We keep getting asked by the firms that refit apartment blocks for a wide-angle door peephole with a privacy cover on the room side. Tenants want to see the whole landing, and they don't want anyone out there seeing light or movement inside. Plan on 100,000 a year. It goes in the standard 9/16 in (14.3 mm) hole, and one version has to fit every door from 1-3/8 to 2-1/8 in (34.9 to 54.0 mm). One person fits it with whatever is in their pocket, and some will lean on it, so allow 2 N m.

I want at least 160 degrees of view on every door, sharp with nothing to adjust, and good enough to recognise a face 1.5 m away. Outside, no more than 30 mm across and 10 mm out from the door. Inside, no more than 12 mm, because these doors swing back against walls. The cover stays wherever you leave it and moves with one finger, under 2 N. Kids will yank it, so whatever you grip must take 50 N in or out. Someone will push on the glass from outside: 300 N. Some landings are open to the rain. Many of these are 20-minute fire doors, so the viewer mustn't be the weak point, and an inspector must find the rating on it once it's out of the door. We pack 350 to a carton that one person lifts, so 60 g each at most.

Aim for $4 made and packed. We're an ordinary small-hardware works: presses, die casting, lathes, moulding, headers, mills, a plating line and benches. Optics, rubber, wire goods and print come from the usual suppliers.

# The design

**What the door and the landing ask for**

The hole is 14.3 mm and the doors differ by 19.1 mm, so the viewer is a thin tube that changes length. The hard loads are 2 N m from the fitter, 300 N on the glass and 50 N on the cover's grip. The last works through a long lever on a small pivot, and turns out to be the worst.

Fire settles the metal. A standard test furnace is near 790 °C after 20 minutes. Zinc castings melt at about 400 °C and aluminium at about 650 °C. Free-cutting brass stays solid to nearly 890 °C, cuts quickly and doesn't rust. The 60 g limit leaves room for its weight, so the main pieces are brass.

**One length for every door**

A full-length tube with a ring nut would stand 19.1 mm proud on the thinnest door, against 12 mm allowed. Instead a barrel enters from outside and a flanged sleeve screws over it from the room, both 13.9 mm where they pass the hole.

The thread is M12 x 0.75. On a 34.9 mm door the sleeve stops 0.2 mm short of the barrel's collar. On a 54.0 mm door its front end stands at 23.8 mm from the outer face and the barrel's full thread ends at 32.5 mm, so 8.7 / 0.75 gives eleven turns.

**Where the glass sits**

An eyepiece in the sleeve would be closer to the eye, but it would move 19.1 mm between doors, against a focal length of 24 mm. All the lenses therefore ride in the barrel, and the focus is the same on every door.

The optics are a reversed Galilean telescope. Two hollow lenses of -6.4 and -6.2 mm, about 4.7 mm apart optically, act as one of about -2.3 mm. With the eyepiece that gives 2.3 / 24, or about 0.1 times. A single lens would be cheaper, but with the flat or domed front that takes in steep light it would need a hollow of 1.4 mm radius, an opening under 3 mm across.

A larger picture is tempting. At 0.15 times the light leaves in a cone half as wide again, and the 7.8 mm opening at the eyepiece would have to grow to about 11.7 mm. The barrel's bore is 9.5 mm, with about 0.8 mm of wall under the thread. I keep the field and accept the small picture.

**Holding glass without squeezing it**

Everything loads from the front: eyepiece against a shoulder, an 18 mm black spacer, a cushion O-ring, the middle lens, a second O-ring and the 20.7 mm objective. A bezel screws onto the flange until metal meets metal, so its torque never reaches the glass. The O-rings, 1.5 mm cord squeezed to 1.2 mm, take up the tolerances and press the objective against the bezel's lip. The outer one also keeps rain out.

The objective floats 0.1 mm off the flange. A 300 N push closes that gap and lands it on a ring from 15 to 20.7 mm across: 300 N / 160 mm² is about 2 MPa.

**A cover that doesn't know which way is up**

A flap that falls shut by its own weight is the cheapest cover. But the sleeve stops at whatever angle the door's thickness gives, so "down" is unknown. I use a flat disc that turns about a rivet near its rim and is held by friction.

Friction from a tightly set rivet would vary with hundredths of a millimetre. A small coil spring under the rivet's head, pressed from 3.5 to 1.7 mm at about 1.5 N/mm, gives nearly 3 N, and 0.1 mm of error changes that by only 6 per cent. Even at a friction coefficient of 0.15, 2.7 N x 0.15 x (1.3 + 1.45) mm is 1.1 N mm. The disc and knob weigh about 0.07 N at 10 mm, or 0.7 N mm.

**The 50 N yank**

The knob stands 17.6 mm from the pivot. When it is pulled, the disc pries about its edge, as little as 1.9 mm beyond the pivot, and bears on one side of the rivet's head, about 1.85 mm out. That is 50 x 19.5 / 3.7, or about 260 N. The bending is 260 x 1.85 = 480 N mm. On the 2 mm tail that makes about 610 MPa, plus 80 MPa of tension. Brass would yield, and so may the rivet's cold-worked 304 stainless.

**Turning it with a coin**

The sleeve's face has two slots 2.2 mm wide for a coin or flat blade. They lie square to the pivot, so they take no metal from it. With the cover swung half a turn, its rim is 6.95 mm from the axis, clear of the coin and of the 12.5 mm bore.

**Making 100,000 for $4**

- Barrel, bezel and sleeve are turned in free-cutting brass. The barrel's lens seats and bezel thread share one chucking, so the glass runs true. One plunge of an 80 mm saw cuts both coin slots.
- The cover is blanked from 2 mm brass strip. Its holes lie too near the rim to punch, so they are drilled.
- Knob and rivet are cold headed from wire. Turning them would cost more time and waste most of the bar.
- Spacer and tail liner are turned from tube and blackened against glare.
- The outside metal is nickel plated, and the large visible faces are brushed.
- The rating is printed on a 0.1 mm polyester label round the sleeve, hidden in the door and readable once it is out.

Bought complete: three lenses and two O-rings. The spring and the label are made to order outside.

**Putting it together**

Glue the liner into the barrel's tail. Load eyepiece, spacer, cushion, middle lens, O-ring and objective from the front, then screw on the bezel with thread locker. Peen the knob into the cover. Lay the cover on the sleeve, drop in the spring, push the rivet through and flare its tail. Wrap on the label and screw the halves together.

**Check against the brief**

- Hole: met along the tube, 13.9 mm, or 14.1 mm over the label. The 0.4 mm fillet behind the barrel's flange is wider than the hole, so on a sharp-edged hole the flange doesn't seat flat. Still open: an undercut must replace the fillet, or the buyer agree to a broken edge.
- Doors: met, 34.9 to 54.0 mm, with eleven turns at worst.
- Outside: met, 26.5 of 30 mm across and 7.3 of 10 mm out.
- Inside: met, 9.3 mm to the top of the knob.
- Mass: met, about 53 g.
- View: estimated at about 180 degrees on the thickest door; to be tested.
- Focus: fixed, with the picture about 1 m away; to be tested on users.
- Face at 1.5 m: to be tested. At 0.1 times it looks as if it were 15 m away. The small picture is the price of the wide field.
- Light and movement hidden: the shut disc covers the whole bore, but the coin slots leave two side openings at the rim, 2.2 mm wide and 0.5 mm deep. Stray light through them is to be tested; if it shows, they must end short of the rim.
- Cover stays put and moves under 2 N: estimated at under 0.5 N dry; to be tested. Oil in the pivot leaves little margin for holding; if it slips, the spring must be stiffer.
- 50 N on the knob: not shown. About 700 MPa is past the 450 MPa yield of common cold-headed 304 (A2-70), so the rivet must be thicker or proved harder, and its 0.6 mm head and hollow tail end worked out too. Pushed in with the cover open, the disc pries on the flange's rim: 50 x 15.55 / 3.9, or 200 N, presses the wall by the spring's pocket against the head. That is to be worked out, then both ways tested.
- 300 N on the glass: the seat is safe; the lens itself is to be tested.
- 2 N m: to be tested with a coin.
- Rain: to be tested. No gasket seals the flange to the door yet; one must be added.
- Fire: to be tested in a furnace. The flanges cover the gap round the tube, but the glass may soften, and what then closes the 8.6 mm bore with the cover open must be settled first. The label has room for the rating, which only a pass can give.
- $4: not costed; lens quotes and machine times are needed before release. Headed small pieces, a blanked cover, one saw plunge and only three lenses serve it.

The spring's pocket leaves only 0.45 mm to the cover's rim; whether that is enough stays open with the 50 N push. Other thin places I accept: the pocket has a 0.4 mm floor, and the spring has only two active coils. The pivot's centre is 2.15 mm from the rim. The bezel holds by a little over two turns, with 0.42 mm of wall at its thinnest. The barrel's tail is a 0.55 mm lip that carries no load.

design.py (build123d, millimetres) builds the pieces and their assembly, and ends with product, the parts list, where each made piece names the folder of its shop programs. Its other words: bodies: what moves as one, the first standing still; joins: how the copies of a body hold; joints: a tree, each at 0 in the pose drawn; holds_by: the pair that keeps a setting, or hand, or load; flexible: thin and springy; stops: copies that meet at the end of a range; springs: their two ends; order: each copy with the way it comes from, and how far; show: about six seconds of the product at work; stands: false if it is held, hung or bolted down; mounted: what a wall, door or bench holds; set: formed after fitting; comes_out: pulls right out; in_place: wound, tied or threaded where it sits; yearly: how many are made in a year; spec: the ratings, loads, sizes and flows of such a product.

FILE: design.py
"""Wide-angle door viewer with a swing privacy cover.

The round pieces share one axis, z, which points into the room from the door's outer face.
"""
from math import cos, degrees, radians, sin, sqrt, tan

from build123d import *


# Door
BODY_D = 13.9  # collar and sleeve, for the standard 9/16 inch door hole
GRIP = 34.7  # between the flanges when screwed home, for doors from 1-3/8 to 2-1/8 inch
DOOR_T = 44.5  # the usual 1-3/4 inch door
EDGE, FINE_EDGE = 0.2, 0.1  # broken edges

# Threads
THREAD_D, PITCH = 12, 0.75  # M12 x 0.75 between barrel and sleeve
HEAD_THREAD_D, HEAD_PITCH = 22.5, 0.5  # M22.5 x 0.5 between bezel and barrel
LEAD_IN = 0.5
HEAD_LEAD_IN = 0.3  # leaves the seam behind the head

# Barrel
HEAD_FRONT = -2.6  # the flange bears on the door behind and seats the bezel in front
RECESS_Z = -2.4  # centres the objective and backs it against a push
COLLAR_END, COLLAR_FILLET = 4.5, 0.4
RELIEF_D, RELIEF_L = 11, 1.5
THREAD_END = 33  # eleven turns still engage on the thickest door
TAIL_D, TAIL_END, TAIL_BORE = 10.6, 34.9, 9.5
TAIL_BORE_L = 12
BORE_D = 9.5  # takes eyepiece and spacer from the front
APERTURE = 8.6  # through the eyepiece's shoulder
WELL_D, WELL_Z, SEAT_Z = 15, -1.3, 0.3  # room for the objective's O-ring and the middle lens
LENS_PLAY = 0.1
DRILL_POINT, CARBIDE_POINT = 118, 140

# Lenses: a reversed Galilean telescope of 0.1 x with a field of 180 degrees on every door
OBJECTIVE_D, OBJECTIVE_EDGE, OBJECTIVE_ROUND = 19.5, 3.4, 0.4
RIM_D, RIM_T = 20.7, 0.9  # the O-rings press it against the bezel's lip
FLOAT = 0.1  # between objective and flange, so that the bezel's torque never reaches the glass
DOME_R, HOLLOW_R, HOLLOW_DEPTH = 35, 3.5, 3
MIDDLE_D, MIDDLE_T, MIDDLE_R, MIDDLE_DEPTH = 11, 2.5, 3.2, 1.8
EYEPIECE_D, EYEPIECE_T, EYEPIECE_R = 9.4, 1.8, 25
TUBE_D = 9.4  # black spacer and tail liner, slip fits
SPACER_BORE, SPACER_L = 7, 18  # its length sets the focus to -1 dioptre
SPACER_MOUTH = 7.8  # leaves a wall of 0.8 at the eyepiece and passes the whole field on the thickest door
LINER_BORE, LINER_L = 8.4, 11.7
CORD_D, CORD_GAP = 1.5, 1.2  # both O-rings are squeezed by 20 per cent
CUSHION_D = BORE_D - 2 * CORD_D  # the O-ring that takes up the lenses' end play with about 25 N

# Bezel
BEZEL_D, BEZEL_BAND = 26.5, 1.5
BEZEL_H, BEZEL_NOSE_D = 4, 20.8  # conical front
RUN_OUT_D, RUN_OUT_L = 22.6, 1.1
SEAM_D, SEAM_DEPTH = 23.2, 0.2  # the thread's flat lead-in

# Sleeve
FLANGE_D, FLANGE_T = 22.5, 2.2
NUT_L = 14  # threaded length
CLEAR_D = 12.5
MOUTH_D, MOUTH_DEPTH = 15.3, 0.7
SLOT_W, SLOT_DEPTH, SLOT_R = 2.2, 0.5, 40  # coin slots, square to the pivot: the floor is dished from this depth at the rim to 1.6 at the bore
PIVOT_R = (BODY_D + FLANGE_D) / 4
PIVOT_HOLE = 2.05
PIVOT_SINK, SINK_DEPTH = 2.7, 0.3  # seat of the rivet's tail, midway between tube and rim

# Cover
COVER_D, COVER_T = FLANGE_D, 2
KNOB_R = 8.5
COVER_HOLE, KNOB_HOLE, KNOB_SINK = 2.6, 2.1, 3
POCKET_D, POCKET_DEPTH = 3.4, 1.6  # for the spring, under the rivet's head
POST_D, POST_H, CAP_D, CAP_H, KNOB_H, CAP_ROUND = 3.8, 2.4, 5, 3.8, 5.1, 0.3
SPIGOT_D = 2

# Pivot
RIVET_HEAD_D, RIVET_HEAD_T = 4, 0.6
SHOULDER_D, RIVET_D = 2.5, 2
HEAD_GAP = 0.1  # set by the shoulder; the head stops the cover before the spring is solid
RIVET_BORE, RIVET_BORE_L = 1.2, 1  # hollow tail
SPRING_D, SPRING_WIRE, SPRING_COILS, SPRING_FREE = 3.2, 0.3, 2, 3.5  # presses the cover on the flange with about 3 N

# Label
LABEL_W, LABEL_T, LABEL_R, LABEL_Z = 15, 0.1, 1, 7
LABEL_L = 25

PIVOT_ANGLE, SWING, LABEL_ANGLE = 209, 124, 94


def sag(radius, d):
    """Height of a sphere's cap that is d across."""
    return radius - sqrt(radius**2 - d**2 / 4)


def point(angle, d0, d1):
    """Length of a drill's point between two diameters."""
    return (d0 - d1) / 2 / tan(radians(angle / 2))


OBJECTIVE_Z = RECESS_Z - FLOAT
LIP_Z = OBJECTIVE_Z - RIM_T
SPACER_Z = OBJECTIVE_Z + MIDDLE_T + CORD_GAP
SEAT_D = MIDDLE_D + LENS_PLAY
EYEPIECE_Z = SPACER_Z + SPACER_L + round(EYEPIECE_T / 2 - sag(EYEPIECE_R, SPACER_MOUTH), 2)
SHOULDER_Z = EYEPIECE_Z + round(EYEPIECE_T / 2 - sag(EYEPIECE_R, APERTURE), 2)
RIM_SEAT_D, LIP_D = RIM_D + 2 * LENS_PLAY, OBJECTIVE_D + 2 * LENS_PLAY
FACE_Z = GRIP + FLANGE_T
UNDER_HEAD = COVER_T + HEAD_GAP
SPRING_L = POCKET_DEPTH + HEAD_GAP


def rod(d, z0, z1, mode=Mode.ADD):
    """A round length on the axis."""
    with Locations((0, 0, (z0 + z1) / 2)):
        Cylinder(d / 2, abs(z1 - z0), mode=mode)


def taper(d0, z0, d1, z1, mode=Mode.ADD):
    """A conical length on the axis, with z0 below z1."""
    with Locations((0, 0, (z0 + z1) / 2)):
        Cone(d0 / 2, d1 / 2, z1 - z0, mode=mode)


def rims(builder, *places):
    """The circular edges at the given (diameter, z)."""
    circles = builder.edges().filter_by(GeomType.CIRCLE)
    return [e for e in circles for d, z in places if abs(2 * e.radius - d) + abs(e.arc_center.Z - z) < 1e-4]


def make_barrel():
    with BuildPart() as barrel:
        rod(HEAD_THREAD_D, HEAD_FRONT, 0)
        rod(BODY_D, 0, COLLAR_END)
        rod(RELIEF_D, COLLAR_END, COLLAR_END + RELIEF_L)
        rod(THREAD_D, COLLAR_END + RELIEF_L, THREAD_END)
        rod(TAIL_D, THREAD_END, TAIL_END)
        rod(APERTURE, HEAD_FRONT, TAIL_END, Mode.SUBTRACT)
        rod(BORE_D, HEAD_FRONT, SHOULDER_Z, Mode.SUBTRACT)
        with Locations((0, 0, TAIL_END - TAIL_BORE_L)):
            rod(TAIL_BORE, 0, TAIL_BORE_L, Mode.SUBTRACT)
            taper(APERTURE, -point(CARBIDE_POINT, TAIL_BORE, APERTURE), TAIL_BORE, 0, Mode.SUBTRACT)
        rod(RIM_SEAT_D, HEAD_FRONT, RECESS_Z, Mode.SUBTRACT)
        rod(WELL_D, HEAD_FRONT, WELL_Z, Mode.SUBTRACT)
        rod(SEAT_D, HEAD_FRONT, SEAT_Z, Mode.SUBTRACT)
        chamfer(rims(barrel, (HEAD_THREAD_D, HEAD_FRONT), (HEAD_THREAD_D, 0)), HEAD_LEAD_IN)
        chamfer(rims(barrel, (THREAD_D, THREAD_END)), LEAD_IN)
        chamfer(rims(barrel, (BODY_D, COLLAR_END), (BORE_D, SEAT_Z)), EDGE)
        fillet(rims(barrel, (BODY_D, 0)), COLLAR_FILLET)
    return barrel.part


def make_bezel():
    """Screws down until its step seats on the front of the barrel's flange."""
    with BuildPart() as bezel:
        rod(BEZEL_D, -BEZEL_BAND, 0)
        taper(BEZEL_NOSE_D, -BEZEL_H, BEZEL_D, -BEZEL_BAND)
        rod(LIP_D, -BEZEL_H, 0, Mode.SUBTRACT)
        rod(RIM_SEAT_D, LIP_Z, 0, Mode.SUBTRACT)
        rod(HEAD_THREAD_D, HEAD_FRONT, 0, Mode.SUBTRACT)
        rod(RUN_OUT_D, HEAD_FRONT, HEAD_FRONT + RUN_OUT_L, Mode.SUBTRACT)
        taper(HEAD_THREAD_D, -SEAM_DEPTH, SEAM_D, 0, Mode.SUBTRACT)
        chamfer(rims(bezel, (BEZEL_D, 0)), FINE_EDGE)
    return bezel.part


def make_sleeve():
    with BuildPart() as sleeve:
        rod(BODY_D, COLLAR_END, GRIP)
        rod(FLANGE_D, GRIP, FACE_Z)
        rod(THREAD_D, COLLAR_END, FACE_Z, Mode.SUBTRACT)
        rod(CLEAR_D, COLLAR_END + NUT_L, FACE_Z, Mode.SUBTRACT)
        taper(CLEAR_D, FACE_Z - MOUTH_DEPTH, MOUTH_D, FACE_Z, Mode.SUBTRACT)
        chamfer(rims(sleeve, (BODY_D, COLLAR_END), (THREAD_D, COLLAR_END), (FLANGE_D, GRIP), (FLANGE_D, FACE_Z)), FINE_EDGE)
        with BuildSketch(Plane.YZ):
            with Locations((0, FACE_Z - SLOT_DEPTH - sag(SLOT_R, FLANGE_D) + SLOT_R)):
                Circle(SLOT_R)
        extrude(amount=SLOT_W / 2, both=True, mode=Mode.SUBTRACT)
        with Locations(Pos(PIVOT_R, 0, GRIP) * Rot(180, 0, 0)):
            CounterBoreHole(PIVOT_HOLE / 2, PIVOT_SINK / 2, SINK_DEPTH, FLANGE_T)
        with Locations((PIVOT_R, 0, GRIP + SINK_DEPTH)):
            taper(PIVOT_SINK, 0, PIVOT_HOLE, point(DRILL_POINT, PIVOT_SINK, PIVOT_HOLE), Mode.SUBTRACT)
    return sleeve.part


def make_cover():
    with BuildPart() as cover:
        rod(COVER_D, 0, COVER_T)
        chamfer(rims(cover, (COVER_D, COVER_T)), FINE_EDGE)
        with Locations((PIVOT_R, 0, COVER_T)):
            CounterBoreHole(COVER_HOLE / 2, POCKET_D / 2, POCKET_DEPTH, COVER_T)
        with Locations(Pos(-KNOB_R, 0) * Rot(180, 0, 0)):
            CounterSinkHole(KNOB_HOLE / 2, KNOB_SINK / 2, COVER_T, counter_sink_angle=90)
    return cover.part


def make_knob():
    """Stands on the cover's face; its spigot is peened flush into the countersink."""
    with BuildPart() as knob:
        with BuildSketch(Plane.XZ) as section:
            with BuildLine():
                Polyline((0, KNOB_H), (0, 0), (POST_D / 2, 0), (POST_D / 2, POST_H))
                TangentArc((POST_D / 2, POST_H), (CAP_D / 2, CAP_H), tangent=(0, 1))
                TangentArc((0, KNOB_H), (CAP_D / 2, CAP_H), tangent=(1, 0))
            make_face()
            fillet(section.vertices().sort_by(Axis.X)[-1], CAP_ROUND)
        revolve(axis=Axis.Z)
        rod(SPIGOT_D, -COVER_T, 0)
        taper(KNOB_SINK, -COVER_T, SPIGOT_D, (KNOB_SINK - SPIGOT_D) / 2 - COVER_T)
    return knob.part


def make_pivot_rivet():
    """A semi-tubular shoulder rivet. The shoulder stands on the flange's face, and a straight punch flares the tail flush behind."""
    with BuildPart() as rivet:
        rod(RIVET_HEAD_D, UNDER_HEAD, UNDER_HEAD + RIVET_HEAD_T)
        fillet(rims(rivet, (RIVET_HEAD_D, UNDER_HEAD + RIVET_HEAD_T)), EDGE)
        rod(SHOULDER_D, 0, UNDER_HEAD)
        rod(RIVET_D, -FLANGE_T, 0)
        with Locations((0, 0, -FLANGE_T)):
            rod(PIVOT_SINK, 0, SINK_DEPTH)
            taper(PIVOT_SINK, SINK_DEPTH, RIVET_D, SINK_DEPTH + point(DRILL_POINT, PIVOT_SINK, RIVET_D))
            rod(RIVET_BORE, 0, RIVET_BORE_L, Mode.SUBTRACT)
        chamfer(rims(rivet, (RIVET_BORE, -FLANGE_T)), SINK_DEPTH)
    return rivet.part


def make_pivot_spring():
    with BuildPart() as spring:
        rod(SPRING_D, 0, SPRING_L)
        rod(SPRING_D - 2 * SPRING_WIRE, 0, SPRING_L, Mode.SUBTRACT)
    return spring.part


def make_objective_lens():
    """Its flat back lies on z = 0."""
    with BuildPart() as lens:
        with BuildSketch(Plane.XZ):
            with BuildLine():
                apex = (0, -OBJECTIVE_EDGE - sag(DOME_R, OBJECTIVE_D))
                Polyline(apex, (0, 0), (OBJECTIVE_D / 2, 0), (OBJECTIVE_D / 2, -OBJECTIVE_EDGE))
                TangentArc(apex, (OBJECTIVE_D / 2, -OBJECTIVE_EDGE), tangent=(1, 0))
            make_face()
        revolve(axis=Axis.Z)
        fillet(rims(lens, (OBJECTIVE_D, -OBJECTIVE_EDGE)), OBJECTIVE_ROUND)
        rod(RIM_D, -RIM_T, 0)
        with Locations((0, 0, HOLLOW_R - HOLLOW_DEPTH)):
            Sphere(HOLLOW_R, mode=Mode.SUBTRACT)
    return lens.part


def make_middle_lens():
    with BuildPart() as lens:
        rod(MIDDLE_D, 0, MIDDLE_T)
        with Locations((0, 0, MIDDLE_DEPTH - MIDDLE_R)):
            Sphere(MIDDLE_R, mode=Mode.SUBTRACT)
    return lens.part


def make_eyepiece_lens():
    edge = EYEPIECE_T / 2 - sag(EYEPIECE_R, EYEPIECE_D)
    with BuildPart() as lens:
        with BuildSketch(Plane.XZ):
            with BuildLine():
                TangentArc((0, EYEPIECE_T / 2), (EYEPIECE_D / 2, edge), tangent=(1, 0))
                TangentArc((0, -EYEPIECE_T / 2), (EYEPIECE_D / 2, -edge), tangent=(1, 0))
                Line((EYEPIECE_D / 2, edge), (EYEPIECE_D / 2, -edge))
                Line((0, EYEPIECE_T / 2), (0, -EYEPIECE_T / 2))
            make_face()
        revolve(axis=Axis.Z)
    return lens.part


def make_spacer():
    """Its wide end face bears on the cushion; the bore opens toward the eyepiece."""
    with BuildPart() as spacer:
        rod(TUBE_D, 0, SPACER_L)
        taper(SPACER_BORE, 0, SPACER_MOUTH, SPACER_L, Mode.SUBTRACT)
        chamfer(rims(spacer, (TUBE_D, SPACER_L)), FINE_EDGE)
    return spacer.part


def make_tail_liner():
    """Lines the bore behind the eyepiece's shoulder with black; it touches no glass."""
    with BuildPart() as liner:
        rod(TUBE_D, 0, LINER_L)
        rod(LINER_BORE, 0, LINER_L, Mode.SUBTRACT)
        chamfer(rims(liner, (TUBE_D, LINER_L)), FINE_EDGE)
    return liner.part


def make_o_ring(bore=MIDDLE_D):
    """Drawn free; it seals the objective's back to the barrel."""
    with BuildPart() as ring:
        Torus((bore + CORD_D) / 2, CORD_D / 2)
    return ring.part


def make_cushion_o_ring():
    """Holds the middle lens against the objective, and spacer and eyepiece against the barrel's shoulder."""
    return make_o_ring(CUSHION_D)


def make_label():
    """The fire listing label, wrapped round the sleeve."""
    with BuildPart() as label:
        with BuildSketch(Plane.XZ):
            with Locations((BODY_D / 2, 0)):
                Rectangle(LABEL_T, LABEL_W, align=Align.MIN)
        revolve(axis=Axis.Z, revolution_arc=degrees(2 * LABEL_L / BODY_D))
        fillet(label.edges().sort_by(SortBy.LENGTH)[:4], LABEL_R)
    return label.part


AXIS_HEIGHT = BEZEL_D / 2
ROOM, OUTSIDE = [0, -1, 0], [0, 1, 0]
PIVOT = [PIVOT_R * cos(radians(PIVOT_ANGLE)), -FACE_Z, AXIS_HEIGHT + PIVOT_R * sin(radians(PIVOT_ANGLE))]
SPRING_FOOT, SPRING_TOP = ([PIVOT[0], -FACE_Z - z, PIVOT[2]] for z in (UNDER_HEAD - SPRING_L, UNDER_HEAD))
UNSCREW = 360 * ((THREAD_END - COLLAR_END) // PITCH + 2)

if __name__ == "__main__":
    door = Pos(0, 0, AXIS_HEIGHT) * Rot(90, 0, 0)
    turned = door * Rot(0, 0, PIVOT_ANGLE)
    pivot = turned * Pos(PIVOT_R, 0, FACE_Z)
    swung = pivot * Rot(0, 0, SWING) * Pos(-PIVOT_R, 0, 0)
    assembly = Compound(children=[
        door * make_barrel(),  # Barrel-1
        door * make_bezel(),  # Bezel-1
        door * Pos(0, 0, OBJECTIVE_Z) * make_objective_lens(),  # Objective lens-1
        door * Pos(0, 0, OBJECTIVE_Z + CORD_GAP / 2) * make_o_ring(),  # O-ring-1
        door * Pos(0, 0, OBJECTIVE_Z) * make_middle_lens(),  # Middle lens-1
        door * Pos(0, 0, SPACER_Z - CORD_GAP / 2) * make_cushion_o_ring(),  # Cushion O-ring-1
        door * Pos(0, 0, SPACER_Z) * make_spacer(),  # Spacer-1
        door * Pos(0, 0, EYEPIECE_Z) * make_eyepiece_lens(),  # Eyepiece lens-1
        door * Pos(0, 0, TAIL_END - TAIL_BORE_L) * make_tail_liner(),  # Tail liner-1
        turned * make_sleeve(),  # Sleeve-1
        door * Pos(0, 0, LABEL_Z) * Rot(0, 0, LABEL_ANGLE) * make_label(),  # Label-1
        pivot * make_pivot_rivet(),  # Pivot rivet-1
        pivot * Pos(0, 0, UNDER_HEAD - SPRING_L) * make_pivot_spring(),  # Pivot spring-1
        swung * make_cover(),  # Cover-1
        swung * Pos(-KNOB_R, 0, COVER_T) * make_knob(),  # Knob-1
    ])


def thread(male, d, pitch, z0, z1):
    return {"male": male, "d": d, "pitch": pitch, "from": [0, 0, z0], "to": [0, 0, z1]}


def glass(name):
    return {"bought": name, "material": "glass", "finish": "clear glass"}


def o_ring(bore):
    return {"bought": f"ORING {bore}x{CORD_D}", "material": "rubber EPDM", "finish": "black rubber"}


NICKEL = "brushed nickel"
product = {
    "name": "Door viewer with swing cover",
    "yearly": 100000,
    "pieces": {
        "Barrel": {"folder": "barrel", "material": "brass C360", "finish": "nickel", "threads": [
            thread(True, THREAD_D, PITCH, COLLAR_END + RELIEF_L, THREAD_END),
            thread(True, HEAD_THREAD_D, HEAD_PITCH, HEAD_FRONT, 0)]},
        "Bezel": {"folder": "bezel", "material": "brass C360", "finish": NICKEL, "threads": [
            thread(False, HEAD_THREAD_D, HEAD_PITCH, HEAD_FRONT + RUN_OUT_L, 0)]},
        "Sleeve": {"folder": "sleeve", "material": "brass C360", "finish": NICKEL, "threads": [
            thread(False, THREAD_D, PITCH, COLLAR_END, COLLAR_END + NUT_L)]},
        "Cover": {"folder": "cover", "material": "brass C260", "finish": NICKEL},
        "Knob": {"folder": "knob", "material": "brass C260", "finish": "nickel", "set": True},
        "Pivot rivet": {"folder": "pivot_rivet", "material": "stainless steel 304", "finish": "nickel", "set": True},
        "Pivot spring": {"folder": "pivot_spring", "material": "stainless spring steel 301", "finish": "stainless steel"},
        "Spacer": {"folder": "spacer", "material": "brass C360", "finish": "blackened brass"},
        "Tail liner": {"folder": "tail_liner", "material": "brass C360", "finish": "blackened brass"},
        "Label": {"folder": "label", "material": "PET", "finish": "white plastic", "flexible": True},
        "Objective lens": glass(f"wide-angle meniscus lens {RIM_D} mm, f -6.4 mm, dense crown glass, n 1.62"),
        "Middle lens": glass(f"singlet lens {MIDDLE_D} mm, plano-concave, f -6.2 mm, crown glass"),
        "Eyepiece lens": glass(f"singlet lens {EYEPIECE_D} mm, biconvex, f 24 mm, crown glass"),
        "O-ring": o_ring(MIDDLE_D),
        "Cushion O-ring": o_ring(CUSHION_D),
    },
    "bodies": {
        "barrel": ["Barrel-1"],
        "sleeve": ["Sleeve-1", "Label-1", "Pivot rivet-1", "Pivot spring-1"],
        "cover": ["Cover-1", "Knob-1"],
    },
    "joins": [
        ["Bezel-1", "Barrel-1", "glue"],  # screwed on with thread locker, against tampering and the fitter's torque
        ["Tail liner-1", "Barrel-1", "glue"],
        ["Knob-1", "Cover-1", "stake"],
        ["Pivot rivet-1", "Sleeve-1", "stake"],
        ["Label-1", "Sleeve-1", "glue"],
    ],
    "joints": [
        {"name": "clamp", "type": "screw", "on": "barrel", "moves": "sleeve", "at": [0, 0, AXIS_HEIGHT], "axis": ROOM,
         "pitch": PITCH, "range": [0, UNSCREW], "comes_out": True},
        {"name": "swing", "type": "hinge", "on": "sleeve", "moves": "cover", "at": PIVOT, "axis": ROOM,
         "holds_by": ["Pivot spring-1", "Cover-1"]},
    ],
    "stops": [{"joint": "clamp", "at": 0, "between": ["Sleeve-1", "Barrel-1"]}],
    "springs": [{"copy": "Pivot spring-1", "from": ["sleeve", SPRING_TOP], "to": ["cover", SPRING_FOOT]}],
    "order": [
        {"put": ["Barrel-1"]},
        {"put": ["Tail liner-1"], "from": ROOM, "travel": 15},
        {"put": ["Eyepiece lens-1"], "from": OUTSIDE, "travel": 28},  # it rides in on the spacer's end, which keeps it square
        {"put": ["Spacer-1"], "from": OUTSIDE, "travel": 26},
        {"put": ["Cushion O-ring-1"], "from": OUTSIDE, "travel": 10},
        {"put": ["Middle lens-1"], "from": OUTSIDE, "travel": 10},
        {"put": ["O-ring-1"], "from": OUTSIDE, "travel": 10},
        {"put": ["Objective lens-1"], "from": OUTSIDE, "travel": 10},
        {"put": ["Bezel-1"], "from": OUTSIDE, "travel": 12},
        {"group": "lid", "steps": [{"put": ["Cover-1"]}, {"put": ["Knob-1"], "from": ROOM, "travel": 8}]},
        {"group": "room half", "steps": [
            {"put": ["Sleeve-1"]},
            {"put": ["@lid"], "from": ROOM, "travel": 8},
            {"put": ["Pivot spring-1"], "from": ROOM, "travel": 8},
            {"put": ["Pivot rivet-1"], "from": ROOM, "travel": 10},
            {"put": ["Label-1"], "in_place": "wound"}]},  # a flat sticker, wrapped on by hand
        {"put": ["@room half"], "from": ROOM, "travel": 35},
    ],
    "show": [
        {"move": {"swing": -SWING}, "seconds": 1.2},
        {"move": {"clamp": 360 * round((DOOR_T - GRIP) / PITCH)}, "seconds": 2.5, "steady": True},
        {"move": {"swing": 180 - SWING}, "seconds": 1.3},
        {"move": {"swing": -SWING}, "seconds": 1.2},
    ],
    "stands": False,
    "mounted": ["Barrel-1"],  # the door is clamped between this flange and the sleeve's
    "spec": {"grams": 45, "loads": [
        {"joint": "clamp", "newton_metres": 2},
        {"on": "Knob-1", "newtons": 50, "way": ROOM},
        {"on": "Knob-1", "newtons": 50, "way": OUTSIDE},
        {"on": "Objective lens-1", "newtons": 300, "way": ROOM}]},
}
